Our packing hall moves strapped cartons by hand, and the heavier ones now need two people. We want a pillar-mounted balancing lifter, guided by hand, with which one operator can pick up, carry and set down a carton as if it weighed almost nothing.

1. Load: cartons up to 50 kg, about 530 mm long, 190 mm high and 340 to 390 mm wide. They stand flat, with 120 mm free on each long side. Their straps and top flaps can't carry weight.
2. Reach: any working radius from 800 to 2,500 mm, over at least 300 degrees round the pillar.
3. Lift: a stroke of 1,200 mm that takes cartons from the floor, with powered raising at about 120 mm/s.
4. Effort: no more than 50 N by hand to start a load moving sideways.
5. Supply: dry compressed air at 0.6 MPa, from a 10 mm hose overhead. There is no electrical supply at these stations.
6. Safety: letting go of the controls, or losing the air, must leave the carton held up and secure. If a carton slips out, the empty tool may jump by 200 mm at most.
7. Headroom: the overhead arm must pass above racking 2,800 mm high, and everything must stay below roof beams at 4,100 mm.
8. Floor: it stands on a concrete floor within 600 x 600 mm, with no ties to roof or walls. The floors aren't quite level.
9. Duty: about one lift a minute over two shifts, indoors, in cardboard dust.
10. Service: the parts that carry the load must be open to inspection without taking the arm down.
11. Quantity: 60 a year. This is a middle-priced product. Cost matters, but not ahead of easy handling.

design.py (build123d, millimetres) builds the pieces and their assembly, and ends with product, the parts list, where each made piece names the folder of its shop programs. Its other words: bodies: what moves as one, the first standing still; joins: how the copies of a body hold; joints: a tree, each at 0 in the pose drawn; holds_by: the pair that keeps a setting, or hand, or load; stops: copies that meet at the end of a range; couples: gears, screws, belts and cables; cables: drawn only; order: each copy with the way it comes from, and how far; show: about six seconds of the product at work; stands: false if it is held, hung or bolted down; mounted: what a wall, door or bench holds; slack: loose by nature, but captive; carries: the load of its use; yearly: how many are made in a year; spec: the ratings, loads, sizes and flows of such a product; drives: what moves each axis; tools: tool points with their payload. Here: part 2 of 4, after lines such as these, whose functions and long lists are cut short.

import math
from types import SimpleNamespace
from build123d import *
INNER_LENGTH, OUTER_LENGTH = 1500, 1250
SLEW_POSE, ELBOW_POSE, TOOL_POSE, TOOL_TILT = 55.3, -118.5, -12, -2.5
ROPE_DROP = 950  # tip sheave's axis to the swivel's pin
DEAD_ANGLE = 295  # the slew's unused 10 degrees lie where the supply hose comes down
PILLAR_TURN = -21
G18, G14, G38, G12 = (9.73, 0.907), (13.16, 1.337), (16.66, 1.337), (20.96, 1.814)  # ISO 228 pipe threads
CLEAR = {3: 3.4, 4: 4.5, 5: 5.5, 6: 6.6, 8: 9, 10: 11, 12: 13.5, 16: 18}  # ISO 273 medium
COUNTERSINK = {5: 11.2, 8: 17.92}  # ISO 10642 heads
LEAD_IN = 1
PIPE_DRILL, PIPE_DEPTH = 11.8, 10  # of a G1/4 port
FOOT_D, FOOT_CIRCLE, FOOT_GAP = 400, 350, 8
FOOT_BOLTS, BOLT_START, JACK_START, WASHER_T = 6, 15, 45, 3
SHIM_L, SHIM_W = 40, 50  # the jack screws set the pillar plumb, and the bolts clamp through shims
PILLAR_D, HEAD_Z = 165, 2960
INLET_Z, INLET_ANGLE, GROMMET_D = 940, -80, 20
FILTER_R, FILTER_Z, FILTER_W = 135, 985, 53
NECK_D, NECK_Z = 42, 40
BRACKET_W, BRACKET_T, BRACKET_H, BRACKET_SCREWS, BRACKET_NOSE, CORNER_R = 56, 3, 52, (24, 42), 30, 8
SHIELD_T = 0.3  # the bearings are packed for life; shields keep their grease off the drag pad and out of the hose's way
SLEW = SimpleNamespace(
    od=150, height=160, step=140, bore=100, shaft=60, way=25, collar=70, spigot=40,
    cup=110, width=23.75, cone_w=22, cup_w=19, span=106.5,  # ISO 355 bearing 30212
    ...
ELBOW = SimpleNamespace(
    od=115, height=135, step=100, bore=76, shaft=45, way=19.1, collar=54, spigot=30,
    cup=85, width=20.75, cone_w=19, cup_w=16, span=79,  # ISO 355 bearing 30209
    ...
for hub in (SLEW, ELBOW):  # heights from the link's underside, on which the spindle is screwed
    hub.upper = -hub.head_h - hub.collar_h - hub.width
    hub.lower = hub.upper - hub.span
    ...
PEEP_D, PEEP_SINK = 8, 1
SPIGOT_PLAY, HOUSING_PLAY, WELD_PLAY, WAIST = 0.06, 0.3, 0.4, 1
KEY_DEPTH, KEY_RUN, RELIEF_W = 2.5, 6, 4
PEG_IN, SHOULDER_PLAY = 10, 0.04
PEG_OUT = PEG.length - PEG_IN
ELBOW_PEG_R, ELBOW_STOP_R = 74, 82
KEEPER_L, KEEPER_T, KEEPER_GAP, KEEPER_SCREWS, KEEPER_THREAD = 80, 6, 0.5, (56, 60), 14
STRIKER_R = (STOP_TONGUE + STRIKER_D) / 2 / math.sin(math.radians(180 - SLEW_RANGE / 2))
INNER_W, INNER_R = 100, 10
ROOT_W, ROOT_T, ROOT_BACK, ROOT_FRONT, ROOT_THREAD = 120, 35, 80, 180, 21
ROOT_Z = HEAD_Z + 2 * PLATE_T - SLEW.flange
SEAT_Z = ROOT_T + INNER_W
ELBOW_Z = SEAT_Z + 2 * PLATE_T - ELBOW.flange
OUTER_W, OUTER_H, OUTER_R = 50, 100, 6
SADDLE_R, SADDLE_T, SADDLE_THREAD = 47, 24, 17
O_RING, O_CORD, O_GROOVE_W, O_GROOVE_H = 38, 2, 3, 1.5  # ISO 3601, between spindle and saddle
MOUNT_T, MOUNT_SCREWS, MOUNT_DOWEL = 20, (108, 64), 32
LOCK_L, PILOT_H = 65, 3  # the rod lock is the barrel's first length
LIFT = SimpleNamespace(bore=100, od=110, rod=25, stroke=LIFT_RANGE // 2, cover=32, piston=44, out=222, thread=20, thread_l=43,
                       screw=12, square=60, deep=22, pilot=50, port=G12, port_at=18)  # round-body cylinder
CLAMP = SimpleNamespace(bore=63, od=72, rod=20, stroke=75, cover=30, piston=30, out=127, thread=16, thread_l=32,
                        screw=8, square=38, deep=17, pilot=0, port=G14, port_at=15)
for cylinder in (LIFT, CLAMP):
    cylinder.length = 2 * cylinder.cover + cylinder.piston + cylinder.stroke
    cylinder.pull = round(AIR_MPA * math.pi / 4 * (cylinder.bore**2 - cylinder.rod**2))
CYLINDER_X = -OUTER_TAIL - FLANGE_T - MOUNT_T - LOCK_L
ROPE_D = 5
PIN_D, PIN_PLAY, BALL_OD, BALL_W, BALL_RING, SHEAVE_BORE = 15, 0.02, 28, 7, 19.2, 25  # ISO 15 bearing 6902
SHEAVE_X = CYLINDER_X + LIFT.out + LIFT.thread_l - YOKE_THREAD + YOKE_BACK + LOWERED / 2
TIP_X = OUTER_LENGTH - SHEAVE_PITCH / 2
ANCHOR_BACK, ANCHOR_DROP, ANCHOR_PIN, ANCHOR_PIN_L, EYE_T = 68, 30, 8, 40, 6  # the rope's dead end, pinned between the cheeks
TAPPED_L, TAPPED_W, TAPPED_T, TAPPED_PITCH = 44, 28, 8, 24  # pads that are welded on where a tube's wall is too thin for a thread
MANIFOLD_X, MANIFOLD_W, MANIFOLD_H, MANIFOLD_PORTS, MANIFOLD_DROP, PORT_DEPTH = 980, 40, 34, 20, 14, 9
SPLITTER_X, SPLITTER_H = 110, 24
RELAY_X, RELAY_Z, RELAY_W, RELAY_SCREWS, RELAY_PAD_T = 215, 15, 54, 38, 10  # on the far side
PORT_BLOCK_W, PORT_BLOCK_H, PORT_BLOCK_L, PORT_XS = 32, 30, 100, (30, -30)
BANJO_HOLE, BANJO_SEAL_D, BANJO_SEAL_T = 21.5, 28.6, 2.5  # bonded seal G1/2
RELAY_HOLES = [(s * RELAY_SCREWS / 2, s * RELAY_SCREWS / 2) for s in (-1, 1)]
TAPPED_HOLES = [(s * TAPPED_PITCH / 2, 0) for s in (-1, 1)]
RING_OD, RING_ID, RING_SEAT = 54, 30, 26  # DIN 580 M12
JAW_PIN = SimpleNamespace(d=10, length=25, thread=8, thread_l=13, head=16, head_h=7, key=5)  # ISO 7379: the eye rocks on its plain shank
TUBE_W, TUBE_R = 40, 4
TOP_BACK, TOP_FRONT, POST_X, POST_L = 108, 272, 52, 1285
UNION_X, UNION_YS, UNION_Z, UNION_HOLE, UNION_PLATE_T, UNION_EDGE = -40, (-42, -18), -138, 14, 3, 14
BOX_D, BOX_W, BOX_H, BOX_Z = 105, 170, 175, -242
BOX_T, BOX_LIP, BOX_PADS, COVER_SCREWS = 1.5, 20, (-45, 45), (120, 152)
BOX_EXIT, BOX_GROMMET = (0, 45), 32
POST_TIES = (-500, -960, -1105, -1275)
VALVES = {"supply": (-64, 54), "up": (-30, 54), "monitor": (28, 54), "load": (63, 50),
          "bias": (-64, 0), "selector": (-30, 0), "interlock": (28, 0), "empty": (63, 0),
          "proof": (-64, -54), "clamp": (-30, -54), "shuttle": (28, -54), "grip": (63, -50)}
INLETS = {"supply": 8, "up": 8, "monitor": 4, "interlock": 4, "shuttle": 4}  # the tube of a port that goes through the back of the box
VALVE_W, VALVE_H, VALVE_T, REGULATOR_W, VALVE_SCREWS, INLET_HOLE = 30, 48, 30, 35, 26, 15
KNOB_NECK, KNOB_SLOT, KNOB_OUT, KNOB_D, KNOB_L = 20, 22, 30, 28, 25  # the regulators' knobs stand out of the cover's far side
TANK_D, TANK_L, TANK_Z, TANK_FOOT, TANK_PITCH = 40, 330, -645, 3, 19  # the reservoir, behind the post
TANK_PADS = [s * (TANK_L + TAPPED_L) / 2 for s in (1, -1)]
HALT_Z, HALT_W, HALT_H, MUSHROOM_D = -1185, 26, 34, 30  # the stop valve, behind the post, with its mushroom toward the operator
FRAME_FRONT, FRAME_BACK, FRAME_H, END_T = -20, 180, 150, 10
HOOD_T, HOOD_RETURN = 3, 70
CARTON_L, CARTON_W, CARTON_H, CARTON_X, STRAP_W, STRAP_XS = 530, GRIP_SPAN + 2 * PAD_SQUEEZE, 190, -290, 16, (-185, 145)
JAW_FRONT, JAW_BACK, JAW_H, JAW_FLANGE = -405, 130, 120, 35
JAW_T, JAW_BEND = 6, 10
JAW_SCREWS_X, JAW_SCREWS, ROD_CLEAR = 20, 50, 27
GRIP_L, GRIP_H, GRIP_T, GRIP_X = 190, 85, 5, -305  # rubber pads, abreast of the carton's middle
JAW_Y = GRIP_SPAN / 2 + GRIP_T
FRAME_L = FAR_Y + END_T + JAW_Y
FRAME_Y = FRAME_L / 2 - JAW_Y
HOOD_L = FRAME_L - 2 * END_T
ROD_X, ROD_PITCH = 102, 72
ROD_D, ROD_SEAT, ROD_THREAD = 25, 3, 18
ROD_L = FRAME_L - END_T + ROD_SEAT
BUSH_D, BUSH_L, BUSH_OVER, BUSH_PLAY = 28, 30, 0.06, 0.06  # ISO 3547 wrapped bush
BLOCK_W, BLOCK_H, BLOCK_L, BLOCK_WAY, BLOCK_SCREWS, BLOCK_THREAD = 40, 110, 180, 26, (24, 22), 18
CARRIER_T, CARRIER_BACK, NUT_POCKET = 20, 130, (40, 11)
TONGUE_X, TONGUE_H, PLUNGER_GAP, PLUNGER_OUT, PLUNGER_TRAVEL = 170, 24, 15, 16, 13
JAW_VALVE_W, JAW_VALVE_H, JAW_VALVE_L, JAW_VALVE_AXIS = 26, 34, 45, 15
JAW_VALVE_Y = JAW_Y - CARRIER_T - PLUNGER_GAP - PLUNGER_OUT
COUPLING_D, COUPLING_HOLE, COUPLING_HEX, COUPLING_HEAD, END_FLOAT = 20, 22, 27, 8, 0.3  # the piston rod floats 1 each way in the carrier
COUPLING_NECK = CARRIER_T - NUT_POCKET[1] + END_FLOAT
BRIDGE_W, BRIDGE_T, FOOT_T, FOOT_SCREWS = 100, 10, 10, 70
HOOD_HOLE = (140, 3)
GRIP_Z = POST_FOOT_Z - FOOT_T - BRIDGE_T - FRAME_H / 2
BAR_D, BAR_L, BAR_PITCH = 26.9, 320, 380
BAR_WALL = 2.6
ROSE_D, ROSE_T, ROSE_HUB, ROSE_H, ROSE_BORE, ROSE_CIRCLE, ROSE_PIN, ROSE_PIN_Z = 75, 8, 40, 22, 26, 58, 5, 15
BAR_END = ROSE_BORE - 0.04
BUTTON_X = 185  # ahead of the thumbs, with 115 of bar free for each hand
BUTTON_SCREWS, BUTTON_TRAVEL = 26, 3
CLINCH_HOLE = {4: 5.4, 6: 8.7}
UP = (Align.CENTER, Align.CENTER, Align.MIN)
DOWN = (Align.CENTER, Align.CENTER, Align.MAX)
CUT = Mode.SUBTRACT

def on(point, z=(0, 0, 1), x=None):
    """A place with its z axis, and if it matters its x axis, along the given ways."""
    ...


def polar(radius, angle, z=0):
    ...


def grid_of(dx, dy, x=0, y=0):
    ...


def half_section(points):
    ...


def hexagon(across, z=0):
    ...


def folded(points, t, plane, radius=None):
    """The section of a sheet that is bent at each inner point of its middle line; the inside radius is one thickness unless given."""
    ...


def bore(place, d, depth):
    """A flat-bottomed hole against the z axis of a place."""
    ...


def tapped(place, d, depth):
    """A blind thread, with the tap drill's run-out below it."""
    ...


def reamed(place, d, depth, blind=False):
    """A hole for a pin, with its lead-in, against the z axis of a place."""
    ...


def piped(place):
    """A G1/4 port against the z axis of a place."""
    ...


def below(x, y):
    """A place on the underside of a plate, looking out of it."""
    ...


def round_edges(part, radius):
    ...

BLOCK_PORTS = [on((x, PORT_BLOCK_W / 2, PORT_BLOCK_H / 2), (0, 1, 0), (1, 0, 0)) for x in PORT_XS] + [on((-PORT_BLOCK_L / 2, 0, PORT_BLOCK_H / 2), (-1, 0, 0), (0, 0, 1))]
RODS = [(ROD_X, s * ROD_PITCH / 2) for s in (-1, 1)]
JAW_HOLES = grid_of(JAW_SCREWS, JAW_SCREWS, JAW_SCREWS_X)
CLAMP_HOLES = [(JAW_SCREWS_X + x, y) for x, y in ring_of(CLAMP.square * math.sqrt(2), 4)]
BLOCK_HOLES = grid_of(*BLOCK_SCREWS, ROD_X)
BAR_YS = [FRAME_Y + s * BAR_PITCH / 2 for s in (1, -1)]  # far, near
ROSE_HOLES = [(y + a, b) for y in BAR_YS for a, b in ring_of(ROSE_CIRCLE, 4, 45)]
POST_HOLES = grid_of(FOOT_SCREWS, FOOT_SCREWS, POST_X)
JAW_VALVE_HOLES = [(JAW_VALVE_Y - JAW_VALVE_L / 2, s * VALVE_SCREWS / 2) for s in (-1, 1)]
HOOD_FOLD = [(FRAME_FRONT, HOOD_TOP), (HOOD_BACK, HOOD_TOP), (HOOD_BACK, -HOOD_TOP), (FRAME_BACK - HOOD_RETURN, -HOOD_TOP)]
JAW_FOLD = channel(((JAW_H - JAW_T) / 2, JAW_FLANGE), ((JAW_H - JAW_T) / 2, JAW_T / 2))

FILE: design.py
def make_hood():
    with BuildPart() as p:
        extrude(folded(HOOD_FOLD, HOOD_T, Plane.XZ.offset(-FRAME_Y)), HOOD_L / 2, both=True)
        for x, y in POST_HOLES:
            bore(Pos(x, y, FRAME_H / 2), CLEAR[10], HOOD_T)
        bore(Pos(*HOOD_HOLE, FRAME_H / 2), GROMMET_D, HOOD_T)
        for y, z in ROSE_HOLES:
            bore(on((FRAME_BACK, y, z), (1, 0, 0)), CLINCH_HOLE[6], HOOD_T)
        for y, z in JAW_VALVE_HOLES:
            bore(on((FRAME_BACK, y, z), (1, 0, 0)), CLEAR[4], HOOD_T)
    return p.part


def make_bridge():
    with BuildPart() as p:
        with Locations((POST_X, FRAME_Y)):
            Box(BRIDGE_W, FRAME_L, BRIDGE_T, align=UP)
        with Locations(*POST_HOLES):
            Hole(10 / 2)
    return p.part


def make_guide_rod():
    with BuildPart() as p:
        Cylinder((ROD_D - PIN_PLAY) / 2, ROD_L, align=UP)
        chamfer(p.edges().filter_by(GeomType.CIRCLE), LEAD_IN)
        tapped(below(0, 0), 10, ROD_THREAD)
    return p.part


def make_carriage():
    with BuildPart() as p:
        with Locations((ROD_X, 0)):
            Box(BLOCK_W, BLOCK_H, BLOCK_L, align=DOWN)
        with Locations(*RODS):
            Hole(BLOCK_WAY / 2)
        for x, y in RODS:
            reamed(Pos(x, y), BUSH_D, BUSH_L)
            reamed(on((x, y, -BLOCK_L), (0, 0, -1)), BUSH_D, BUSH_L)
        for x, y in BLOCK_HOLES:
            tapped(Pos(x, y), 8, BLOCK_THREAD)
    return p.part


def make_jaw_carrier():
    with BuildPart() as p:
        with BuildSketch() as plan:
            with Locations((FRAME_FRONT, 0)):
                Rectangle(CARRIER_BACK - FRAME_FRONT, BLOCK_H, align=(Align.MIN, Align.CENTER))
                Rectangle(TONGUE_X - FRAME_FRONT, TONGUE_H, align=(Align.MIN, Align.CENTER))
            fillet(plan.vertices(), 6)
        extrude(amount=CARRIER_T)
        with Locations(*RODS):
            Hole(ROD_CLEAR / 2)
        with Locations(*JAW_HOLES):
            Hole(8 / 2)
        with Locations((JAW_SCREWS_X, 0, CARRIER_T)):
            CounterBoreHole(COUPLING_HOLE / 2, NUT_POCKET[0] / 2, NUT_POCKET[1])
        with Locations(*[(x, y, CARRIER_T) for x, y in BLOCK_HOLES]):
            CounterSinkHole(CLEAR[8] / 2, COUNTERSINK[8] / 2, counter_sink_angle=90)
    return p.part


def make_rod_coupling():
    """A collar nut, locked on the piston rod against a washer and a nut; the carrier lies loose between its head and the washer."""
    with BuildPart() as p:
        Cylinder(COUPLING_D / 2, COUPLING_NECK, align=DOWN)
        extrude(hexagon(COUPLING_HEX), COUPLING_HEAD)
        Hole(CLAMP.thread / 2)
    return p.part


def make_jaw():
    with BuildPart() as p:
        extrude(folded(JAW_FOLD, JAW_T, Plane.YZ.offset(JAW_FRONT), JAW_BEND), JAW_BACK - JAW_FRONT, dir=(1, 0, 0))
        fillet(p.edges().filter_by(Axis.Y).group_by(Axis.Z)[-1], CORNER_R)
        with Locations(*JAW_HOLES):
            Hole(CLEAR[8] / 2)
        with Locations(*RODS):
            Hole(ROD_CLEAR / 2)
    return p.part


def make_jaw_pad():
    with BuildPart() as p:
        with BuildSketch():
            RectangleRounded(GRIP_L, GRIP_H, 8)
        extrude(amount=GRIP_T)
    return p.part


def make_handle_flange():
    with BuildPart() as p:
        revolve(half_section([(ROSE_BORE / 2, 0), (ROSE_D / 2, 0, 0.5), (ROSE_D / 2, ROSE_T, LEAD_IN), (ROSE_HUB / 2, ROSE_T), (ROSE_HUB / 2, ROSE_H, LEAD_IN),
                              (ROSE_BORE / 2, ROSE_H, 0.5)]), Axis.Z)
        with PolarLocations(ROSE_CIRCLE / 2, 4, 45):
            Hole(CLEAR[6] / 2)
        bore(on((ROSE_HUB / 2, 0, ROSE_PIN_Z), (1, 0, 0)), ROSE_PIN, ROSE_HUB)
    return p.part


def make_handlebar():
    with BuildPart() as p:
        revolve(half_section([(BAR_D / 2 - BAR_WALL, 0), (BAR_END / 2, 0, LEAD_IN / 2), (BAR_END / 2, ROSE_H), (BAR_D / 2, ROSE_H), (BAR_D / 2, BAR_L),
                              (BAR_D / 2 - BAR_WALL, BAR_L)]), Axis.Z)
        bore(on((BAR_D / 2, 0, ROSE_PIN_Z), (1, 0, 0)), ROSE_PIN, BAR_D)
        for s in (-1, 1):
            bore(on((BAR_D / 2, 0, BUTTON_X + s * BUTTON_SCREWS / 2), (1, 0, 0)), CLEAR[4], BAR_D)
    return p.part


# ---------------------------------------------------------------- standard fasteners
SCREW_HEADS = {  # thread: head diameter (across flats on a bolt), head height, key
    "ISO4762": {4: (7, 4, 3), 5: (8.5, 5, 4), 6: (10, 6, 5), 8: (13, 8, 6), 10: (16, 10, 8), 12: (18, 12, 10)},
    "ISO7380": {3: (5.7, 1.65, 2), 4: (7.6, 2.2, 2.5), 5: (9.5, 2.75, 3), 6: (10.5, 3.3, 4), 8: (14, 4.4, 5)},
    "ISO10642": {5: (11.2, 3.1, 3), 8: (17.92, 4.96, 5)},
    "ISO4017": {16: (24, 10, 0)},
    "ISO4026": {8: (8, 0, 4), 12: (12, 0, 6)}}
SCREWS = {  # all are set with medium threadlocker
    "Foot bolt": "ISO4017 M16x50", "Jack screw": "ISO4026 M12x50", "Bracket screw": "ISO7380 M6x10", "Hub screw": "ISO4762 M12x35",
    "Slew spindle screw": "ISO4762 M10x35", "Seat screw": "ISO4762 M12x25", "Elbow spindle screw": "ISO4762 M8x30", "Mount screw": "ISO4762 M8x30",
    "Cylinder screw": "ISO4762 M12x90", "Slider screw": "ISO10642 M5x10", "Cheek screw": "ISO7380 M6x12", "Cap screw": "ISO4762 M4x16",
    "Guide screw": "ISO7380 M3x8", "Manifold screw": "ISO4762 M5x40", "Splitter screw": "ISO4762 M5x30", "Relay screw": "ISO4762 M5x60",
    "Reservoir screw": "ISO7380 M5x10", "Lug screw": "ISO4762 M8x16", "Box screw": "ISO7380 M5x8", "Valve screw": "ISO7380 M4x8", "Cover screw": "ISO7380 M4x6",
    "Post screw": "ISO4762 M10x20", "Jaw screw": "ISO7380 M8x16", "Carrier screw": "ISO7380 M8x25", "Rod screw": "ISO4762 M10x20",
    "Clamp cylinder screw": "ISO10642 M8x25", "Carriage screw": "ISO10642 M8x35", "Handle screw": "ISO4762 M6x16", "Button valve screw": "ISO7380 M4x35",
    "Keeper screw": "ISO7380 M6x16", "Stop valve screw": "ISO4762 M5x40", "Jaw valve screw": "ISO7380 M4x10",
    "Peephole plug": "ISO4026 M8x10"}


def make_screw(name):
    standard, size = SCREWS[name].split(" M")
    d, length = map(int, size.split("x"))
    across, high, key = SCREW_HEADS[standard][d]
    r, top = across / 2, high if standard in ("ISO4762", "ISO7380") else 0
    head = {"ISO4762": [(d / 2, 0), (r, 0), (r, high, d / 12), (0, high)],
            "ISO7380": [(d / 2, 0), (r, 0), (r, 0.15 * high), (0.85 * r, 0.5 * high), (0.65 * r, 0.8 * high), (0.45 * r, high), (0, high)],
            "ISO10642": [(d / 2, -high), (r, 0), (0, 0)]}.get(standard, [(d / 2, 0), (0, 0)])
    with BuildPart() as p:
        revolve(half_section([(0, -length), (d / 2, -length, 0.5)] + head), Axis.Z)
        if key:
            extrude(hexagon(key, top), -0.55 * key, mode=CUT)
        else:
            extrude(hexagon(across), high)
    return p.part


def make_shoulder_screw(s):
    shank, tip = (s.d - SHOULDER_PLAY) / 2, -s.length - s.thread_l
    with BuildPart() as p:
        revolve(half_section([(0, tip), (s.thread / 2, tip, 1), (s.thread / 2, -s.length), (shank, -s.length), (shank, 0), (s.head / 2, 0), (s.head / 2, s.head_h, 1),
                              (0, s.head_h)]), Axis.Z)
        extrude(hexagon(s.key, s.head_h), -0.6 * s.key, mode=CUT)
    return p.part


def make_o_ring():
    with BuildPart() as p:
        Torus((O_RING + O_CORD) / 2, O_CORD / 2)
    return p.part


def make_nut(d, across, high, collar=0):
    with BuildPart() as p:
        extrude(hexagon(across), high)
        if collar:
            Cylinder(0.45 * across, high + collar, align=UP)
        Hole(d / 2)
    return p.part


def make_dowel(d, length):
    with BuildPart() as p:
        Cylinder(d / 2, length, align=UP)
        chamfer(p.edges().filter_by(GeomType.CIRCLE), d / 10)
    return p.part


def make_clinch_nut(d, across, high):
    with BuildPart() as p:
        Cylinder(across / 2, high, align=UP)
        Cylinder(CLINCH_HOLE[d] / 2, 0.9, align=DOWN)
        Hole(d / 2)
    return p.part


def make_shim_pack():
    """Slotted shims as one block of their height."""
    with BuildPart() as p:
        with BuildSketch():
            RectangleRounded(SHIM_L, SHIM_W, 4)
            with Locations((-SHIM_L / 2, 0)):
                SlotCenterToCenter(SHIM_L, CLEAR[16], mode=CUT)
        extrude(amount=FOOT_GAP)
    return p.part


ANCHOR_OUT = 42


def make_floor_anchor():
    """The end of the stud that stands above the concrete."""
    with BuildPart() as p:
        revolve(half_section([(0, 0), (8, 0), (8, ANCHOR_OUT, 1.5), (0, ANCHOR_OUT)]), Axis.Z)
    return p.part


# ---------------------------------------------------------------- bearings and seals
RACE_SLOPE = math.tan(math.radians(15))


def race_radius(hub, z):
    return hub.cup / 2 - 2.2 - (hub.cup_w - z) * RACE_SLOPE


def make_cup(hub):
    with BuildPart() as p:
        revolve(half_section([(race_radius(hub, 0), 0), (hub.cup / 2, 0, 1), (hub.cup / 2, hub.cup_w, 0.5), (race_radius(hub, hub.cup_w), hub.cup_w)]), Axis.Z)
    return p.part


def make_cone(hub):
    """Inner ring with its rollers as one band."""
    bore_r, front, rib_r = hub.shaft / 2, hub.width - hub.cone_w, hub.collar / 2 + 4
    low, high = front + 1, hub.cup_w - 1
    with BuildPart() as p:
        revolve(half_section([(bore_r, front, 1), (bore_r + 6, front), (bore_r + 6, low + 2), (race_radius(hub, low) - 0.04, low), (race_radius(hub, high) - 0.04, high),
                              (rib_r, high + 2), (rib_r, hub.width), (bore_r, hub.width, 1.5)]), Axis.Z)
    return p.part


def make_seal(hub):
    out, lip, w = hub.seal / 2, hub.head / 2 - 0.2, hub.seal_w
    with BuildPart() as p:
        revolve(half_section([(out, 0, 0.5), (out, w), (lip + 0.7, w), (lip + 1.5, w - 3), (lip, 4), (lip + 1, 2.5), (lip + 3, 2.5), (lip + 3, w - 2), (out - 2, w - 2), (out - 2, 0)]), Axis.Z)
    return p.part


def make_locknut(hub):
    with BuildPart() as p:
        revolve(half_section([(hub.shaft / 2, 0), (hub.nut / 2, 0, 0.5), (hub.nut / 2, hub.nut_h, 2), (hub.shaft / 2, hub.nut_h)]), Axis.Z)
        with PolarLocations(hub.nut / 2, 4):
            Box(6, hub.key - 1, 2 * hub.nut_h, mode=CUT)
    return p.part


def make_tab_washer(hub):
    """Drawn flat; one tooth is bent into a slot of the locknut."""
    with BuildPart() as p:
        with BuildSketch():
            Circle(hub.nut / 2 - 3.5)
            with PolarLocations(hub.washer / 2, 17):
                Rectangle(9, hub.key - 1.5, align=(Align.MAX, Align.CENTER))
            Circle(hub.shaft / 2 + 0.1, mode=CUT)
            with Locations((hub.shaft / 2 - KEY_DEPTH + 0.3, 0)):
                Rectangle(4, hub.key - 0.4, align=(Align.MIN, Align.CENTER))
        extrude(amount=hub.washer_t)
    return p.part


def make_shield(clamped, lip, height):
    """A sheet ring that is clamped at one radius; at the other its lip runs on the bearing's second ring."""
    inner = lip + math.copysign(SHIELD_T, clamped - lip)
    with BuildPart() as p:
        revolve(half_section([(clamped, 0), (clamped, -SHIELD_T), (lip, -SHIELD_T), (lip, height - 0.05), (inner, height - 0.05), (inner, 0)]), Axis.Z)
    return p.part


def make_upper_shield(hub):
    return make_shield(hub.cup / 2 - 0.2, hub.shaft / 2 + 3, hub.width - hub.cone_w)


def make_lower_shield(hub):
    return make_shield(hub.shaft / 2 + 0.1, hub.cup / 2 - 1.4, hub.width - hub.cup_w)


# ---------------------------------------------------------------- cylinders; the rod leaves along +z
def cylinder_ports(c):
    if c is LIFT:
        return [on((0, c.od / 2 - 2, -c.port_at), (0, 1, 0), (0, 0, -1)), on((0, 0, -c.length), (0, 0, -1))]
    return [on(polar(c.od / 2 - 2, 45, z), polar(1, 45), (0, 0, s)) for z, s in ((-c.port_at, -1), (c.port_at - c.length, 1))]


def cylinder_screws(c):
    if c is LIFT:
        return [Pos(x, y) for x, y in grid_of(c.square, c.square)]
    return [on((x - JAW_SCREWS_X, y, -c.length), (0, 0, -1)) for x, y in CLAMP_HOLES]


def make_barrel(c):
    r, tube, hole, cap = c.od / 2, c.od / 2 - 1, c.rod / 2 + 0.03, c.cover + 8
    with BuildPart() as p:
        revolve(half_section([(hole, 0), (r, 0, 1), (r, -cap), (tube, -cap), (tube, cap - c.length), (r, cap - c.length), (r, -c.length, 2), (0, -c.length),
                              (0, c.cover - c.length), (c.bore / 2, c.cover - c.length), (c.bore / 2, -c.cover), (hole, -c.cover)]), Axis.Z)
        if c.pilot:
            revolve(half_section([(hole, 0), ((c.pilot - SPIGOT_PLAY) / 2, 0), ((c.pilot - SPIGOT_PLAY) / 2, PILOT_H, 0.5), (hole, PILOT_H)]), Axis.Z)
        for place in cylinder_screws(c):
            bore(place, c.screw, c.deep)
        for port in cylinder_ports(c):
            deep = 0.75 * c.port[0]
            bore(port * Pos(0, 0, 3), c.port[0] + 11, 3)
            bore(port, c.port[0], deep + 1)
            floor = (port * Pos(0, 0, -deep)).position
            bore(on(floor, (0, 0, 1 if floor.Z > -c.length / 2 else -1)), c.port[0] / 2, c.cover - 5)
    return p.part


LOCK_PORT = on((0, 2 - LIFT.od / 2, LOCK_L / 2), (0, -1, 0), (0, 0, 1))


def make_rod_lock():
    """It takes the cylinder's register and has one of its own; the spring and the wedges that grip the rod are left out."""
    r, hole, pilot = LIFT.od / 2, LIFT.rod / 2 + 0.1, (LIFT.pilot - SPIGOT_PLAY) / 2
    with BuildPart() as p:
        revolve(half_section([(LIFT.pilot / 2, 0, LEAD_IN / 2), (r, 0, 1), (r, LOCK_L, 1), (pilot, LOCK_L), (pilot, LOCK_L + PILOT_H, 0.5), (hole, LOCK_L + PILOT_H),
                              (hole, PILOT_H + 1, LEAD_IN), (LIFT.pilot / 2, PILOT_H + 1)]), Axis.Z)
        with GridLocations(LIFT.square, LIFT.square, 2, 2):
            Hole(CLEAR[LIFT.screw] / 2)
        bore(LOCK_PORT * Pos(0, 0, 3), G14[0] + 11, 3)
        piped(LOCK_PORT)
    return p.part


def make_piston_rod(c):
    """z = 0 is the rod's shoulder."""
    piston = -c.out - c.cover - c.stroke
    with BuildPart() as p:
        revolve(half_section([(0, c.thread_l), (c.thread / 2, c.thread_l, 1), (c.thread / 2, 0), (c.rod / 2, 0, 0.5), (c.rod / 2, piston), (c.bore / 2 - 0.05, piston),
                              (c.bore / 2 - 0.05, piston - c.piston), (0, piston - c.piston)]), Axis.Z)
    return p.part


# ---------------------------------------------------------------- air fittings and valves
def socket_depth(tube):
    return tube + 6


def socket(place, tube, length):
    """A push-in collet of that length along the z axis of a place."""
    with Locations(place):
        Cylinder(tube / 2 + 2.5, length, align=UP)
    bore(place * Pos(0, 0, length), tube + 0.1, min(socket_depth(tube), length + 6))


def stud(place, thread, across, high=6):
    """A male pipe thread under its hexagon."""
    with Locations(place):
        Cylinder(thread[0] / 2, stud_length(thread), align=DOWN)
    extrude(place * hexagon(across), high)


def stud_length(thread):
    return round(0.6 * thread[0])


def fitting_length(tube):
    return socket_depth(tube) + 6


def make_fitting(thread, tube, body=0):
    """body: the length that a valve or bearing adds between hexagon and collet."""
    across = max(tube + 5, round(thread[0]) + 3)
    with BuildPart() as p:
        stud(Pos(), thread, across)
        if body:
            Cylinder(across / 2 - 0.5, body + 12, align=UP)
        socket(Pos(), tube, fitting_length(tube) + body)
        Hole((tube - 1) / 2)
    return p.part


ELBOW_UP, ELBOW_OUT, BRANCH_UP = 20, 28, 33
COLLET, FUSE_BODY, CHECK_BODY = 8, 24, 12


def make_elbow_fitting(thread, across, tube, levels=(ELBOW_UP,)):
    with BuildPart() as p:
        stud(Pos(), thread, across)
        Cylinder(7.5, levels[-1] + 8, align=UP)
        for z in levels:
            socket(on((0, 0, z), (1, 0, 0)), tube, ELBOW_OUT)
            bore(on((ELBOW_OUT, 0, z), (1, 0, 0)), tube - 2, ELBOW_OUT)
        bore(Pos(0, 0, levels[-1] + 5), tube - 2, 3 * ELBOW_UP)
    return p.part


UNION_HALF = 30


def make_union():
    with BuildPart() as p:
        extrude(hexagon(17), -6)
        Cylinder(UNION_HOLE / 2, 12, align=UP)
        for way in (1, -1):
            socket(on((0, 0, 0), (0, 0, way)), 8, UNION_HALF)
        Hole(3)
    return p.part


def make_grommet(hole, inside, wall):
    with BuildPart() as p:
        revolve(half_section([(inside / 2, -wall - 3), (hole / 2, -wall - 3), (hole / 2 + 0.8, -wall - 1), (hole / 2, -wall - 1), (hole / 2, 0),
                              (hole / 2 + 3, 0), (hole / 2 + 3, 2.5, 1), (inside / 2, 2.5, 1)]), Axis.Z)
    return p.part


def make_plug(size, wall, radius=None):
    """A plastic plug for a round or, with its corner radius, a square tube; its thin ribs are 0.3 larger all round than the bore."""
    with BuildPart() as p:
        for less, z, height, mode in ((0, 0, 1.5, Mode.ADD), (wall + 1.5, -10, 10, Mode.ADD), *[(wall - 0.3, z, 0.8, Mode.ADD) for z in (-4, -7, -10)], (wall + 2.7, -10, 10, CUT)):
            with BuildSketch(Plane.XY.offset(z)):
                if radius:
                    RectangleRounded(size - 2 * less, size - 2 * less, max(radius - less, 0.5))
                else:
                    Circle(size / 2 - less)
            extrude(amount=height, mode=mode)
    return p.part


FILTER_SIDES = [on((0, s * FILTER_W / 2, 0), (0, s, 0), (0, 0, -1)) for s in (-1, 1)]
FILTER_FRONT = on((FILTER_W / 2, 0, 0), (1, 0, 0))
SIGHT_L, SIGHT_W, SIGHT_DROP = 56, 16, 80
COCK_L, COCK_BALL, COCK_BORE = 52, 17, 10
COCK_STEM = on((0, 0, COCK_L / 2), (0, -1, 0))


def make_filter():
    with BuildPart() as p:
        with BuildSketch():
            RectangleRounded(FILTER_W, FILTER_W, 8)
        extrude(amount=FILTER_W / 2, both=True)
        revolve(half_section([(0, 0), (24, 0), (24, -40), (22, -40), (22, -125, 10), (7, -125), (7, -140), (4, -140), (4, -148), (0, -148)]), Axis.Z)
        for angle in range(0, 360, 90):  # sight windows in the bowl's guard
            with BuildSketch(Plane(polar(20, angle, -SIGHT_DROP), x_dir=(0, 0, 1), z_dir=polar(1, angle))):
                SlotOverall(SIGHT_L, SIGHT_W)
            extrude(amount=3, mode=CUT)
        for side in FILTER_SIDES:
            bore(side, G38[0], 13)
        bore(FILTER_SIDES[0], 10, FILTER_W)
        bore(FILTER_FRONT, G18[0], 9)
    return p.part


def make_filter_knob():
    with BuildPart() as p:
        revolve(half_section([(0, FILTER_W / 2), (25, FILTER_W / 2), (25, NECK_Z), (NECK_D / 2, NECK_Z), (NECK_D / 2, NECK_Z + 16), (17, NECK_Z + 16), (17, 68), (20, 68),
                              (19, 120, 3), (0, 120)]), Axis.Z)
        with Locations((0, 0, 95)):
            with PolarLocations(20.5, 12):
                Cylinder(2.5, 56, mode=CUT)
    return p.part


def make_gauge():
    with BuildPart() as p:
        stud(Pos(), G18, 12)
        revolve(half_section([(0, 6), (21, 6, 2), (21, 26, 1), (19, 26), (19, 24), (0, 24)]), Axis.Z)
    return p.part


def make_cock():
    with BuildPart() as p:
        stud(Pos(), G38, 22, 10)
        Cylinder(12.5, COCK_L, align=UP)
        extrude(hexagon(24, COCK_L), -12)
        with Locations(COCK_STEM):
            Cylinder(6, 17.9, align=UP)
            Cylinder(3.03, 18, align=UP, mode=CUT)
            Sphere(COCK_BALL / 2 + 0.03, mode=CUT)
        Hole(COCK_BORE / 2)
        bore(Pos(0, 0, COCK_L), G38[0], 13)
    return p.part


def make_cock_handle():
    """Ball, stem and handle."""
    with BuildPart() as p:
        with Locations(COCK_STEM):
            Sphere(COCK_BALL / 2)
            Cylinder(3, 18, align=UP)
        Hole(COCK_BORE / 2)
        with BuildSketch(Plane.XZ.offset(18)):
            with Locations((0, COCK_L / 2 + 10)):
                SlotOverall(44, 18, rotation=90)
        extrude(amount=9)
    return p.part


BANJO_GRIP = PORT_BLOCK_H + 2 * BANJO_SEAL_T


def make_banjo_bolt():
    r, tip = G12[0] / 2, -BANJO_GRIP - stud_length(G12)
    with BuildPart() as p:
        revolve(half_section([(0, 0), (r, 0), (r, -6), (8.5, -8), (8.5, 8 - BANJO_GRIP), (r, 6 - BANJO_GRIP), (r, tip, 1), (0, tip)]), Axis.Z)
        extrude(hexagon(27), 9)
        bore(Pos(0, 0, -10), 12, -tip)
        bore(on((r, 0, -BANJO_GRIP / 2), (1, 0, 0)), 10, 2 * r)
    return p.part


def abreast(count, pitch):
    return [(k - (count - 1) / 2) * pitch for k in range(count)]


PORT_VALVE_D, PORT_VALVE_L, PORT_VALVE_OUT, PILOT_PITCH = 26, 84, 26, 10
SIDE_PILOT, SIDE_PORT = on((0, 0, 52), (0, 1, 0)), on((22, 0, 70), (1, 0, 0))
SENSOR_D, SENSOR_L, LOCK_VALVE_L, SOCKET_DOWN = 30, 32, 45, 10
SENSOR_PORTS = [(on((x, 0, SENSOR_L - SOCKET_DOWN), (0, 1, 0)), 4) for x in abreast(3, PILOT_PITCH)]
LOCK_VALVE_PORTS = [(on((x, 0, LOCK_VALVE_L - SOCKET_DOWN), (0, side, 0)), tube) for side, tube, count in ((-1, 4, 2), (1, 6, 1)) for x in abreast(count, PILOT_PITCH)]


def make_port_valve():
    """A 2/2 valve with a swivelling body; the two sockets on its end share one pilot, and the one on its side is the other pilot."""
    with BuildPart() as p:
        stud(Pos(), G14, 22, 10)
        with Locations((0, 0, 10)):
            Cylinder(PORT_VALVE_D / 2, PORT_VALVE_L - 10, align=UP)
        for x in abreast(2, PILOT_PITCH):
            socket(Pos(x, 0, PORT_VALVE_L), 4, COLLET)
        socket(SIDE_PILOT, 4, PORT_VALVE_OUT)
        with Locations(SIDE_PORT):
            Cylinder(10, SIDE_PORT.position.X, align=DOWN)
        bore(SIDE_PORT, G14[0], PIPE_DEPTH)
        bore(SIDE_PORT, 9, SIDE_PORT.position.X)
        bore(Pos(0, 0, PORT_VALVE_L - 9), 9, 2 * PORT_VALVE_L)
    return p.part


def screw_in_valve(length, ports):
    with BuildPart() as p:
        stud(Pos(), G14, 19)
        with Locations((0, 0, 6)):
            Cylinder(SENSOR_D / 2, length - 6, align=UP)
        for place, tube in ports:
            socket(place, tube, PORT_VALVE_OUT)
        bore(Pos(0, 0, 8), 6, length)
    return p.part


def make_load_sensor():
    """Its two lower sockets are its outlet, the top one its supply."""
    return screw_in_valve(SENSOR_L, SENSOR_PORTS)


def make_lock_valve():
    """Its two thin sockets share the pilot."""
    return screw_in_valve(LOCK_VALVE_L, LOCK_VALVE_PORTS)


BREATHER, EXHAUST = (G12, 24, 32, 85), (G14, 17, 20, 40)  # thread, hexagon, diameter and length of a throttle silencer


def make_silencer(thread, across, d, length):
    with BuildPart() as p:
        stud(Pos(), thread, across, 10)
        revolve(half_section([(0, 10), (d / 2, 10, 2), (d / 2, length, 5), (0, length)]), Axis.Z)
        bore(Pos(0, 0, length - 10), round(2 * thread[0] / 3), 2 * length)
    return p.part


TANK_AXIS = TANK_FOOT + TANK_D / 2 - 0.5
TANK_PORTS = [on((end * TANK_L / 2, y, TANK_AXIS), (end, 0, 0)) for end, y in ((1, -TANK_PITCH / 2), (1, TANK_PITCH / 2), (-1, 0))]
TANK_HOLES = [(x + along, 0) for x in TANK_PADS for along, _ in TAPPED_HOLES]


def make_reservoir():
    """It lies along x on its foot strip."""
    with BuildPart() as p:
        with BuildSketch():
            RectangleRounded(TANK_L + 2 * TAPPED_L, TAPPED_W, 4)
        extrude(amount=TANK_FOOT)
        with Locations(*TANK_HOLES):
            Hole(CLEAR[5] / 2)
        with Locations(on((0, 0, TANK_AXIS), (1, 0, 0))):
            Cylinder(TANK_D / 2, TANK_L)
            Cylinder(TANK_D / 2 - 1.5, TANK_L - 2 * PORT_DEPTH, mode=CUT)
        for place in TANK_PORTS:
            bore(place, G18[0], PORT_DEPTH)
    return p.part


RELAY_DOME = 55
RELAY_PORTS = [(on((0, RELAY_W / 2, RELAY_W / 2), (0, 1, 0)), G14), (on((-RELAY_W / 2, 0, RELAY_W / 2), (-1, 0, 0)), G14), (on((RELAY_DOME, 0, RELAY_W / 2), (1, 0, 0), (0, 1, 0)), G18)]


def make_relay():
    """Piloted precision regulator: inlet, outlet and pilot port."""
    with BuildPart() as p:
        Box(RELAY_W, RELAY_W, RELAY_W, align=UP)
        with Locations(on((0, 0, RELAY_W / 2), (1, 0, 0))):
            Cylinder(25, RELAY_DOME, align=UP)
        chamfer(round_edges(p, 25).sort_by(Axis.X)[-1], 10)
        for x, y in RELAY_HOLES:
            bore(Pos(x, y, RELAY_W), CLEAR[5], RELAY_W)
        for port, thread in RELAY_PORTS:
            bore(port, thread[0], 11)
    return p.part


SPLITTER_PORTS = [(on((x, y, -SPLITTER_H / 2), out), tube) for x, y, out, tube in ((-10, 20, (0, 1, 0), 10), (10, 20, (0, 1, 0), 10), (25, -10, (1, 0, 0), 8), (-10, -20, (0, -1, 0), 6))]


def make_splitter():
    with BuildPart() as p:
        with BuildSketch():
            RectangleRounded(50, 40, 4)
        extrude(amount=-SPLITTER_H)
        for port, tube in SPLITTER_PORTS:
            socket(port, tube, COLLET)
        with Locations(*TAPPED_HOLES):
            Hole(CLEAR[5] / 2)
    return p.part


VALVE_KINDS = {  # push-in ports on the front, as across, up and tube; 12 and 14 are pilots, a and b one port with two sockets
    "supply": {"empty": (-7, -18, 4), "load": (7, -18, 4), "bias": (-7, 6, 4), "monitor": (7, 6, 4), "tank": (-7, -6, 6)},
    "regulator": {"in": (-9, -9, 4), "out": (9, -9, 4)},
    "grip": {"in": (-9, 9, 6), "out": (9, 9, 6)},
    "selector": {"1": (7, 18, 4), "3": (7, -18, 4), "2a": (-7, -6, 4), "2b": (-7, -18, 4), "14": (-7, 6, 4), "12": (7, 6, 4)},
    "bias": {"in": (-7, 18, 4), "signal": (7, 6, 4), "out": (-7, -18, 4)},
    "up": {"1": (-7, -6, 4), "3": (-7, 18, 4), "14a": (-7, 6, 4), "14b": (7, -18, 4)},
    "clamp": {"P": (7, -6, 6), "Aa": (7, 18, 6), "Ab": (-7, 18, 4), "B": (7, 6, 6), "14a": (-7, -18, 4), "14b": (7, -18, 4), "12a": (-7, 6, 4), "12b": (-7, -6, 4)},
    "proof": {"in": (7, 18, 4), "pilot": (-7, -6, 4), "out": (-7, 6, 4)},
    "monitor": {"in": (-7, -6, 4), "pilot": (7, -6, 4)},
    "interlock": {"in": (7, -18, 4), "out": (-7, -6, 4)},
    "shuttle": {"x": (-7, -6, 4), "ya": (-7, -18, 4), "yb": (7, 6, 4)}}
KIND_OF = {name: name if name in VALVE_KINDS else "regulator" for name in VALVES}
INLET_L = 12


def make_valve(kind):
    with BuildPart() as p:
        if kind in ("regulator", "grip"):
            Box(REGULATOR_W, REGULATOR_W, VALVE_T, align=UP)
            knob = on((KNOB_OUT, 0, VALVE_T / 2), (1, 0, 0))
            with Locations(knob):
                Cylinder(KNOB_NECK / 2, KNOB_OUT, align=DOWN)
                Cylinder(KNOB_D / 2, KNOB_L, align=UP)
            bore(knob * Pos(0, 0, KNOB_L), KNOB_D - 4, 2)  # the gauge's window
        else:
            Box(VALVE_W, VALVE_H, VALVE_T, align=UP)
        if kind in INLETS:
            socket(below(0, 0), INLETS[kind], INLET_L)
        for x, y, tube in VALVE_KINDS[kind].values():
            socket(Pos(x, y, VALVE_T), tube, COLLET)
        for y in abreast(2, VALVE_SCREWS):
            bore(below(0, y), 4, 9)
    return p.part


BUTTON_L, BUTTON_PITCH, BUTTON_TOP, BUTTON_PORT_Z = 40, 26, BAR_D / 2 + 20, BAR_D / 2 + 11
BUTTON_D, BUTTON_H, GUARD_D = 18, 9, 24
BAR_BUTTONS, BAR_SOCKETS = (1, 3), (3, 4)  # on the far and on the near bar
STEM = [(4, -8), (6, -8), (6, -11), (0, -11)]


def stem_seat(place, travel):
    """The room in a valve for the stem of a button or plunger."""
    bore(place, 8.1, 11 + travel)
    bore(place * Pos(0, 0, -8), 12.2, 3 + travel)

def make_button_valve(bar):
    """It sits on a handlebar that lies along x; a collar stands 1 above each button, so that a palm can't press it."""
    with BuildPart() as p:
        with BuildSketch(Plane.XY.offset(BUTTON_TOP)):
            RectangleRounded(BUTTON_L, BAR_BUTTONS[bar] * BUTTON_PITCH + 6, 1.5)
        extrude(amount=-23)
        Cylinder(BAR_D / 2, BAR_L, rotation=(0, 90, 0), mode=CUT)
        for y in abreast(BAR_SOCKETS[bar], PILOT_PITCH):
            socket(on((-BUTTON_L / 2, y, BUTTON_PORT_Z), (-1, 0, 0)), 4, COLLET)
        for x in abreast(2, BUTTON_SCREWS):
            bore(below(x, 0), 4, BUTTON_TOP - 9)
        for y in abreast(BAR_BUTTONS[bar], BUTTON_PITCH):
            with Locations((0, y, BUTTON_TOP)):
                Cylinder(GUARD_D / 2, BUTTON_H + 1, align=UP)
                Cylinder(BUTTON_D / 2 + 1, BUTTON_H + 1, align=UP, mode=CUT)
            stem_seat(Pos(0, y, BUTTON_TOP), BUTTON_TRAVEL)
    return p.part


def make_button(d):
    with BuildPart() as p:
        revolve(half_section([(0, BUTTON_H), (d / 2, BUTTON_H, 1.5), (d / 2, 4), (4, 4)] + STEM), Axis.Z)
    return p.part


HALT_PORTS = [(on((end * TAPPED_L / 2, 0, TANK_AXIS), (end, 0, 0)), tube) for end, tube in ((1, 6), (-1, 4))]
MUSHROOM = on((0, HALT_W / 2, TANK_AXIS), (0, 1, 0))


def make_stop_valve():
    """It lies along x on a tapped pad, in line with the reservoir."""
    with BuildPart() as p:
        with BuildSketch():
            RectangleRounded(TAPPED_L, HALT_W, 3)
        extrude(amount=HALT_H)
        with Locations(*TAPPED_HOLES):
            Hole(CLEAR[5] / 2)
        for place, tube in HALT_PORTS:
            socket(place, tube, COLLET)
        stem_seat(MUSHROOM, BUTTON_TRAVEL)
    return p.part


JAW_VALVE_PORTS = [on((0, y, -JAW_VALVE_L), (0, 0, -1)) for y in abreast(2, PILOT_PITCH)]
JAW_VALVE_THREADS = [on((JAW_VALVE_AXIS, y, -JAW_VALVE_L / 2), (1, 0, 0)) for y in abreast(2, VALVE_SCREWS)]


def make_jaw_valve():
    """Its plunger leaves along z, and its +x side lies on the hood."""
    with BuildPart() as p:
        with Locations((JAW_VALVE_AXIS, 0)):
            Box(JAW_VALVE_W, JAW_VALVE_H, JAW_VALVE_L, align=(Align.MAX, Align.CENTER, Align.MAX))
        for place in JAW_VALVE_PORTS:
            socket(place, 4, COLLET)
        for place in JAW_VALVE_THREADS:
            bore(place, 4, 9)
        stem_seat(Pos(), PLUNGER_TRAVEL)
    return p.part


def make_plunger():
    with BuildPart() as p:
        revolve(half_section([(0, PLUNGER_OUT), (4, PLUNGER_OUT, 1)] + STEM), Axis.Z)
    return p.part


# ---------------------------------------------------------------- rope ends, swivel and eye; the swivel's z = 0 is its pin
SWIVEL_LOW, SWIVEL_TOP, TERMINAL_TOP, EYE_SHANK = 44, 84, 150, 60


def make_rope_eye():
    with BuildPart() as p:
        Cylinder(10, EYE_T)
        with Locations(on((-8, 0, 0), (-1, 0, 0))):
            Cylinder(4.5, EYE_SHANK - 8, align=UP)
        for s in (-1, 1):
            bore(on((0, 0, s * EYE_T), (0, 0, s)), 22, EYE_T / 2)
        Hole(8.2 / 2)
        bore(on((-EYE_SHANK, 0, 0), (-1, 0, 0)), ROPE_D + 0.1, 40)
    return p.part


def make_rope_terminal():
    with BuildPart() as p:
        revolve(half_section([(0, SWIVEL_TOP - 14), (5, SWIVEL_TOP - 14, 1), (5, TERMINAL_TOP, 1.5), (0, TERMINAL_TOP)]), Axis.Z)
        extrude(hexagon(19, TERMINAL_TOP - 38), 20)
        bore(Pos(0, 0, TERMINAL_TOP), ROPE_D + 0.1, 40)
    return p.part


def make_swivel_barrel():
    with BuildPart() as p:
        revolve(half_section([(6.01, SWIVEL_LOW), (13, SWIVEL_LOW, 4), (13, SWIVEL_TOP, 4), (5, SWIVEL_TOP), (5, SWIVEL_TOP - 17), (0, SWIVEL_TOP - 17),
                              (0, SWIVEL_LOW + 18.03), (10.01, SWIVEL_LOW + 18.03), (10.01, SWIVEL_LOW + 8), (6.01, SWIVEL_LOW + 8)]), Axis.Z)
    return p.part


JAW_OUTSIDE, JAW_INSIDE = 24, 14


def make_swivel_jaw():
    with BuildPart() as p:
        with BuildSketch(Plane.XZ):
            Circle(JAW_PIN.d)
            Rectangle(2 * JAW_PIN.d, 27, align=(Align.CENTER, Align.MIN))
        extrude(amount=JAW_OUTSIDE / 2, both=True)
        Box(3 * JAW_PIN.d, JAW_INSIDE, 40, mode=CUT)
        revolve(half_section([(0, 26), (6, 26), (6, SWIVEL_LOW + 8.02), (10, SWIVEL_LOW + 8.02), (10, SWIVEL_LOW + 18), (0, SWIVEL_LOW + 18)]), Axis.Z)
        bore(on((0, JAW_OUTSIDE / 2, 0), (0, 1, 0)), JAW_PIN.d + 0.1, JAW_OUTSIDE)
    return p.part


def make_eye_bolt():
    with BuildPart() as p:
        revolve(half_section([(0, -RING_SEAT - 20.5), (6, -RING_SEAT - 20.5, 1), (6, -RING_SEAT), (15, -RING_SEAT), (15, -RING_SEAT + 5), (9, -RING_SEAT + 9), (0, -RING_SEAT + 9)]), Axis.Z)
        Torus((RING_OD + RING_ID) / 4, (RING_OD - RING_ID) / 4, rotation=(90, 0, 0))
        revolve(half_section([(6, -RING_SEAT), (20, -RING_SEAT), (20, -RING_OD), (6, -RING_OD)]), Axis.Z, mode=CUT)
    return p.part


# ---------------------------------------------------------------- ties and the load
TIE_W, TIE_T, HOSE_R = 8, 1.5, PILLAR_D / 2 + 5.5
PAIR_GAP, PAIR_Z, PAIR_ENDS, PAIR_TIES, THIN_DROP = 4, -100, (335, 800), (365, 765), 6.1


def make_pillar_tie():
    """Round the pillar and the supply hose, which lies on +x."""
    angle = math.degrees(math.acos((PILLAR_D / 2 - 5.3) / HOSE_R))
    with BuildPart() as p:
        with BuildSketch():
            for more, mode in ((TIE_T, Mode.ADD), (0, CUT)):
                (x0, y0, _), (x1, y1, _) = polar(PILLAR_D / 2 + more, angle), polar(5.3 + more, angle)
                with BuildLine():
                    ThreePointArc((x0, y0), (-PILLAR_D / 2 - more, 0), (x0, -y0))
                    Line((x0, -y0), (HOSE_R + x1, -y1))
                    ThreePointArc((HOSE_R + x1, -y1), (HOSE_R + 5.3 + more, 0), (HOSE_R + x1, y1))
                    Line((HOSE_R + x1, y1), (x0, y0))
                make_face(mode=mode)
        extrude(amount=TIE_W)
    return p.part


def make_post_tie():
    half = TUBE_W / 2
    with BuildPart() as p:
        with BuildSketch() as inside:
            Polygon((-half, -half), (half - 1, -half), (half + 18, -11), (half + 18, 11), (half - 1, half), (-half, half), align=None)
            fillet(inside.vertices(), TUBE_R)
            room = inside.sketch
            offset(amount=TIE_T)
            add(room, mode=CUT)
        extrude(amount=TIE_W)
    return p.part


def make_hose_tie():
    """Round the two hoses that hang side by side under the outer link and the three thin ones below them, along x."""
    w, h = 4 * PAIR_GAP, PAIR_GAP + THIN_DROP + 2
    with BuildPart() as p:
        with BuildSketch(Plane.YZ):
            with Locations((0, PAIR_GAP - h / 2)):
                RectangleRounded(w + 2, h + 2, PAIR_GAP + 1)
                RectangleRounded(w, h, PAIR_GAP, mode=CUT)
        extrude(amount=TIE_W / 4, both=True)
    return p.part


def make_strap():
    with BuildPart() as p:
        with BuildSketch(Plane.YZ):
            RectangleRounded(CARTON_W, CARTON_H, 5)
            RectangleRounded(CARTON_W - 2, CARTON_H - 2, 4, mode=CUT)
        extrude(amount=STRAP_W / 2, both=True)
    return p.part


def make_carton():
    with BuildPart() as p:
        with BuildSketch(Plane.YZ):
            RectangleRounded(CARTON_W, CARTON_H, 5)
        extrude(amount=CARTON_L / 2, both=True)
        with Locations(*[(x, 0) for x in STRAP_XS]):
            add(make_strap(), mode=CUT)
    return p.part


# ---------------------------------------------------------------- where everything stands
BASE = Rot(0, 0, PILLAR_TURN)
SLEW_AT = Pos(0, 0, ROOT_Z)
SLEW_FIXED = SLEW_AT * Rot(0, 0, DEAD_ANGLE)
INNER = SLEW_AT * Rot(0, 0, SLEW_POSE)
SEAT = INNER * Pos(INNER_LENGTH, 0, SEAT_Z)
ELBOW_FIXED = INNER * Pos(INNER_LENGTH, 0, ELBOW_Z)
ELBOW_AT = ELBOW_FIXED * Rot(0, 0, ELBOW_POSE)
OUTER = ELBOW_AT * Pos(0, 0, SADDLE_T + OUTER_H / 2)
LIFT_AT = OUTER * on((CYLINDER_X, 0, 0), (1, 0, 0), (0, 1, 0))
MOUNT = LIFT_AT * Pos(0, 0, LOCK_L + MOUNT_T)
LOCK_VALVE = LIFT_AT * LOCK_PORT
YOKE = OUTER * Pos(SHEAVE_X, 0, 0)
TIP = OUTER * Pos(TIP_X, 0, 0)
ACROSS = on((0, 0, 0), (0, 1, 0), (1, 0, 0))
FLOOR = OUTER * Pos(0, 0, -OUTER_H / 2)
ANCHOR = TIP * Pos(-ANCHOR_BACK, 0, -ANCHOR_DROP) * ACROSS
MANIFOLD = FLOOR * Pos(MANIFOLD_X, 0, -TAPPED_T)
SPLITTER = FLOOR * Pos(SPLITTER_X, 0, -TAPPED_T)
HAND_HOLE = INNER * on((INNER_LENGTH, INNER_W / 2, ROOT_T + INNER_W / 2), (0, 1, 0))
ROTARY = ELBOW_AT * on((0, 0, ELBOW.end), (0, 0, -1), (1, 0, 0))
RELAY = OUTER * on((RELAY_X, OUTER_W / 2 + RELAY_PAD_T, RELAY_Z), (0, 1, 0), (1, 0, 0))
ROD_PORT, CAP_PORT = (LIFT_AT * port for port in cylinder_ports(LIFT))
PORT_BLOCK = ROD_PORT * Rot(0, 0, 180) * Pos(0, 0, BANJO_SEAL_T)
ON_BLOCK = {name: PORT_BLOCK * place * Rot(0, 0, turn) for (name, turn), place in zip((("blocking", 0), ("exhaust", 90), ("sensor", 0)), BLOCK_PORTS)}
RELAY_IN, RELAY_OUT, RELAY_PILOT = (RELAY * place for place, _ in RELAY_PORTS)
LINE_FUSES = [ON_BLOCK["blocking"] * SIDE_PORT, RELAY_OUT]
FILTER = BASE * Pos(FILTER_R, 0, FILTER_Z)
COCK = FILTER * FILTER_SIDES[0] * Rot(0, 0, 180)
SUPPLY_ELBOWS = [COCK * Pos(0, 0, COCK_L) * Rot(0, 0, 130), FILTER * FILTER_SIDES[1]]
INLET = BASE * on(polar(PILLAR_D / 2, INLET_ANGLE, INLET_Z), polar(1, INLET_ANGLE))
HOOK = Pos((OUTER * Pos(OUTER_LENGTH, 0, -ROPE_DROP)).position) * Rot(0, 0, TOOL_POSE)
TOOL = HOOK * Rot(0, TOOL_TILT, 0) * Pos(0, 0, (JAW_PIN.d - RING_ID) / 2)
BOX = TOOL * on((POST_X + TUBE_W / 2 + TAPPED_T, 0, BOX_Z), (1, 0, 0), (0, 1, 0))
TANK = TOOL * on((POST_X, TUBE_W / 2 + TAPPED_T, TANK_Z), (0, 1, 0), (0, 0, 1))
HALT = TANK * Pos(HALT_Z - TANK_Z, 0)
UNIONS = [TOOL * on((UNION_X - UNION_PLATE_T / 2, y, UNION_Z), (1, 0, 0), (0, 1, 0)) for y in UNION_YS]
GRIP = TOOL * Pos(0, 0, GRIP_Z)
NEAR = GRIP * on((0, -JAW_Y, 0), (0, -1, 0), (1, 0, 0))
FAR = GRIP * on((0, JAW_Y, 0), (0, 1, 0), (1, 0, 0))
BLOCK = FAR * Pos(0, 0, -CARRIER_T)
CLAMP_AT = NEAR * Pos(JAW_SCREWS_X, 0, -END_T - CLAMP.length) * on((0, 0, 0), (0, 0, -1), (0, 1, 0))
CLAMP_PORTS = [CLAMP_AT * port for port in cylinder_ports(CLAMP)]
BARS = [GRIP * on((FRAME_BACK, y, 0), (1, 0, 0), (0, 0, 1)) for y in BAR_YS]
BUTTON_VALVES = [GRIP * Pos(FRAME_BACK + BUTTON_X, y, 0) for y in BAR_YS]
BUTTONS = dict(zip(("enable button", "release button", "down button", "grip button"),
                   [place * Pos(0, y, BUTTON_TOP) for count, place in zip(BAR_BUTTONS, BUTTON_VALVES) for y in abreast(count, BUTTON_PITCH)]))
JAW_VALVE = GRIP * on((FRAME_BACK - HOOD_T - JAW_VALVE_AXIS, JAW_VALVE_Y, 0), (0, 1, 0), (1, 0, 0))
FLIP = Rot(180, 0, 0)
FEET = [BASE * Rot(0, 0, BOLT_START + 360 * k / FOOT_BOLTS) * Pos(FOOT_CIRCLE / 2, 0) for k in range(FOOT_BOLTS)]
HUBS = ((SLEW, SLEW_FIXED, INNER), (ELBOW, ELBOW_FIXED, ELBOW_AT))
DRAGS = [fixed * Rot(0, 0, hub.drag_turn) * on((0, 0, hub.middle), (1, 0, 0), (0, 1, 0)) for hub, fixed, _ in HUBS]
DRAG_TIPS = [drag * Pos(0, 0, (hub.shaft - WAIST) / 2) for drag, (hub, _, _) in zip(DRAGS, HUBS)]
DRAG_FLATS = [drag * Pos(0, 0, hub.flat) for drag, (hub, _, _) in zip(DRAGS, HUBS)]
PEEPS = [fixed * Rot(0, 0, hub.drag_turn) * on((hub.od / 2 - PEEP_SINK, 0, hub.peep), (1, 0, 0)) for hub, fixed, _ in HUBS]
STRIKER = INNER * Pos(STRIKER_R, 0, KEEPER_T)
PEG_AT = ELBOW_AT * Pos(-ELBOW_PEG_R, 0, -PEG_OUT)
PIN_END = HOOK * ACROSS * Pos(0, 0, JAW_PIN.length - JAW_OUTSIDE / 2)
COUPLING = BLOCK * Pos(JAW_SCREWS_X, 0, -END_FLOAT)
MANIFOLD_PORTS_AT = [MANIFOLD * place for y in (-MANIFOLD_PORTS / 2, MANIFOLD_PORTS / 2)
                     for place in (on((-MANIFOLD_W / 2, y, -MANIFOLD_DROP), (-1, 0, 0)), on((0, y, -MANIFOLD_H), (0, 0, -1)))]


def spot(place, x=0, y=0, z=0):
    return [round(v, 3) for v in (place * Pos(x, y, z)).position]


def way(place, x=0, y=0, z=1):
    return [round(v, 6) for v in ((place * Pos(x, y, z)).position - place.position).normalized()]


def seats(hub, place):
    """The back faces of a hub's upper and lower cup."""
    return [place * Pos(0, 0, hub.upper), place * Pos(0, 0, hub.lower) * FLIP]


# ---------------------------------------------------------------- hoses and rope
def run(body, corners, radius, place=Pos()):
    """A cable's points along straight runs, rounded at each corner."""
    corners = [Vector(spot(place, *c)) for c in corners]
    ways = [(b - a).normalized() for a, b in zip(corners, corners[1:])]
    points = [(corners[0], ways[0])]
    for corner, a, b in zip(corners[1:], ways, ways[1:]):
        half = math.radians(a.get_angle(b)) / 2
        reach = radius * math.tan(half)
        middle = corner + (b - a).normalized() * (radius / math.cos(half) - radius) if half > 0.2 else None
        for point, heading in ((corner - a * reach, a), (middle, a + b), (corner + b * reach, b)):
            if point is not None and (point - points[-1][0]).length > 1.5:
                points.append((point, heading.normalized()))
    points.append((corners[-1], ways[-1]))
    return [[body, [round(v, 2) for v in point], [round(v, 4) for v in heading]] for point, heading in points]


def curve(body, points, first=None, last=None):
    """A cable's points along a smooth line."""
    points = [Vector(point) for point in points]
    ends = [Vector(first or points[1] - points[0]), Vector(last or points[-1] - points[-2])]
    ways = [ends[0].normalized()] + [(b - a).normalized() for a, b in zip(points, points[2:])] + [ends[1].normalized()]
    for _ in range(20):  # the headings of a cubic spline, by relaxation
        for k in range(1, len(points) - 1):
            before, after = points[k] - points[k - 1], points[k + 1] - points[k]
            a, b = before.length, after.length
            ways[k] = ((before * (3 / a) - ways[k - 1]) * b + (after * (3 / b) - ways[k + 1]) * a) / (2 * (a + b))
    return [[body, [round(v, 2) for v in point], [round(v, 4) for v in heading.normalized()]] for point, heading in zip(points, ways)]


def plugged(body, place, *depths):
    """A cable's points straight along the z axis of a fitting."""
    return [[body, spot(place, z=z), way(place, z=depths[-1] - depths[0])] for z in depths]


def local(place, other, x=0, y=0, z=0):
    return tuple(spot(place.inverse() * other, x, y, z))


def mouth(place, end, lead, within=OUTER):
    """Two corners on a socket's axis: one inside the collet, which ends at end, and one lead outside it."""
    return [local(within, place, z=end - COLLET), local(within, place, z=end + lead)]


def hose(d, colour, *runs):
    return {"d": d, "finish": colour + " plastic", "through": [point for part in runs for point in part]}


BLUE, GREY = "#3f8fdc", "#c9ccd0"
R10, R8, R6, R4 = 32, 26, 19.5, 12.5  # bend radii
BEND = {6: R6, 4: R4}
# The place of each tube in the bundle that runs down the post, as (out, side)
BUNDLE = {"fill": (-3.25, 6), "draw": (3.25, 6), "A": (3.25, -0.5), "B": (-3.25, -0.5), "grip": (4.4, -6), "down": (0, -6), "release": (-4.4, -6), "enable": (8.6, 2.75)}
TRUNK_X = POST_X + TUBE_W / 2 + 6.8


def tube_of(valve, name):
    return VALVE_KINDS[KIND_OF[valve]][name][2]


def port(valve, name, z):
    x, y, _ = VALVE_KINDS[KIND_OF[valve]][name]
    return (VALVES[valve][0] + x, VALVES[valve][1] + y, z)


def on_tool(d, corners, place=TOOL, colour=GREY):
    return hose(d, colour, run("tool", corners, BEND[d], place))


def jumper(a, b, z):
    return on_tool(tube_of(*a), [port(*a, BOX_T + VALVE_T), port(*a, z), port(*b, z), port(*b, BOX_T + VALVE_T)], BOX, BLUE)


def out_of_box(valve, name, line, rise, turn):
    """From a valve's front, down between the valves and through the box's floor, as that line of the bundle."""
    x, z = BOX_EXIT[0] + BUNDLE[line][1], BOX_EXIT[1] + BUNDLE[line][0]
    return [local(TOOL, BOX, *c) for c in (port(valve, name, BOX_T + VALVE_T), port(valve, name, rise), (x, turn, z), (x, -BOX_H / 2 - 20, z))]


def down_hose(valve, name, line, rise, turn, onward):
    out, side = BUNDLE[line]
    trunk = [(TRUNK_X + out, side, POST_TIES[0] + 20), (TRUNK_X + out, side, POST_TIES[-1] - 25 + 2 * out)]
    return on_tool(tube_of(valve, name), out_of_box(valve, name, line, rise, turn) + trunk + [local(TOOL, GRIP, *c) for c in onward])


def at_tank(k):
    """Port 0 has the check valve."""
    return mouth(TANK * TANK_PORTS[k], fitting_length(6) + (0 if k else CHECK_BODY), 16, TOOL)


def tank_hose(valve, name, line, rise, turn, k):
    return on_tool(6, out_of_box(valve, name, line, rise, turn) + at_tank(k)[::-1])


def at_button(bar, k):
    """The last corners before socket k of the far (0) or the near (1) bar's valve."""
    y, end = BAR_YS[bar] + abreast(BAR_SOCKETS[bar], PILOT_PITCH)[k], FRAME_BACK + BUTTON_X - BUTTON_L / 2
    return [(end - 25, y, BUTTON_PORT_Z), (end, y, BUTTON_PORT_Z)]


def to_button(k):
    top, side = FRAME_H / 2, k - 1
    return [(125 + side * 2, side * 5 - 38, top + 32 + side * 3), (FRAME_BACK + 10, 0.8 * BAR_YS[1] + side * 5, top + 16 + side * 3)] + at_button(1, k)


def to_jaw_valve(k):
    """Through the hood beside the clamp's hoses, and behind the carriage."""
    (x, y), side = HOOD_HOLE, 1 - 2 * k
    round_hoses = [(x - 14, y + 28, 12)] if k else []
    return [(x + side * 4.3, y, FRAME_H / 2 + 26 + side * 36 * (1 - k)), (x + side * 4.3, y, 30), *round_hoses, *mouth(JAW_VALVE * JAW_VALVE_PORTS[k], COLLET, 12, GRIP)[::-1]]


def at_clamp(end, level=ELBOW_UP):
    return local(GRIP, CLAMP_PORTS[end], ELBOW_OUT - COLLET, 0, level)
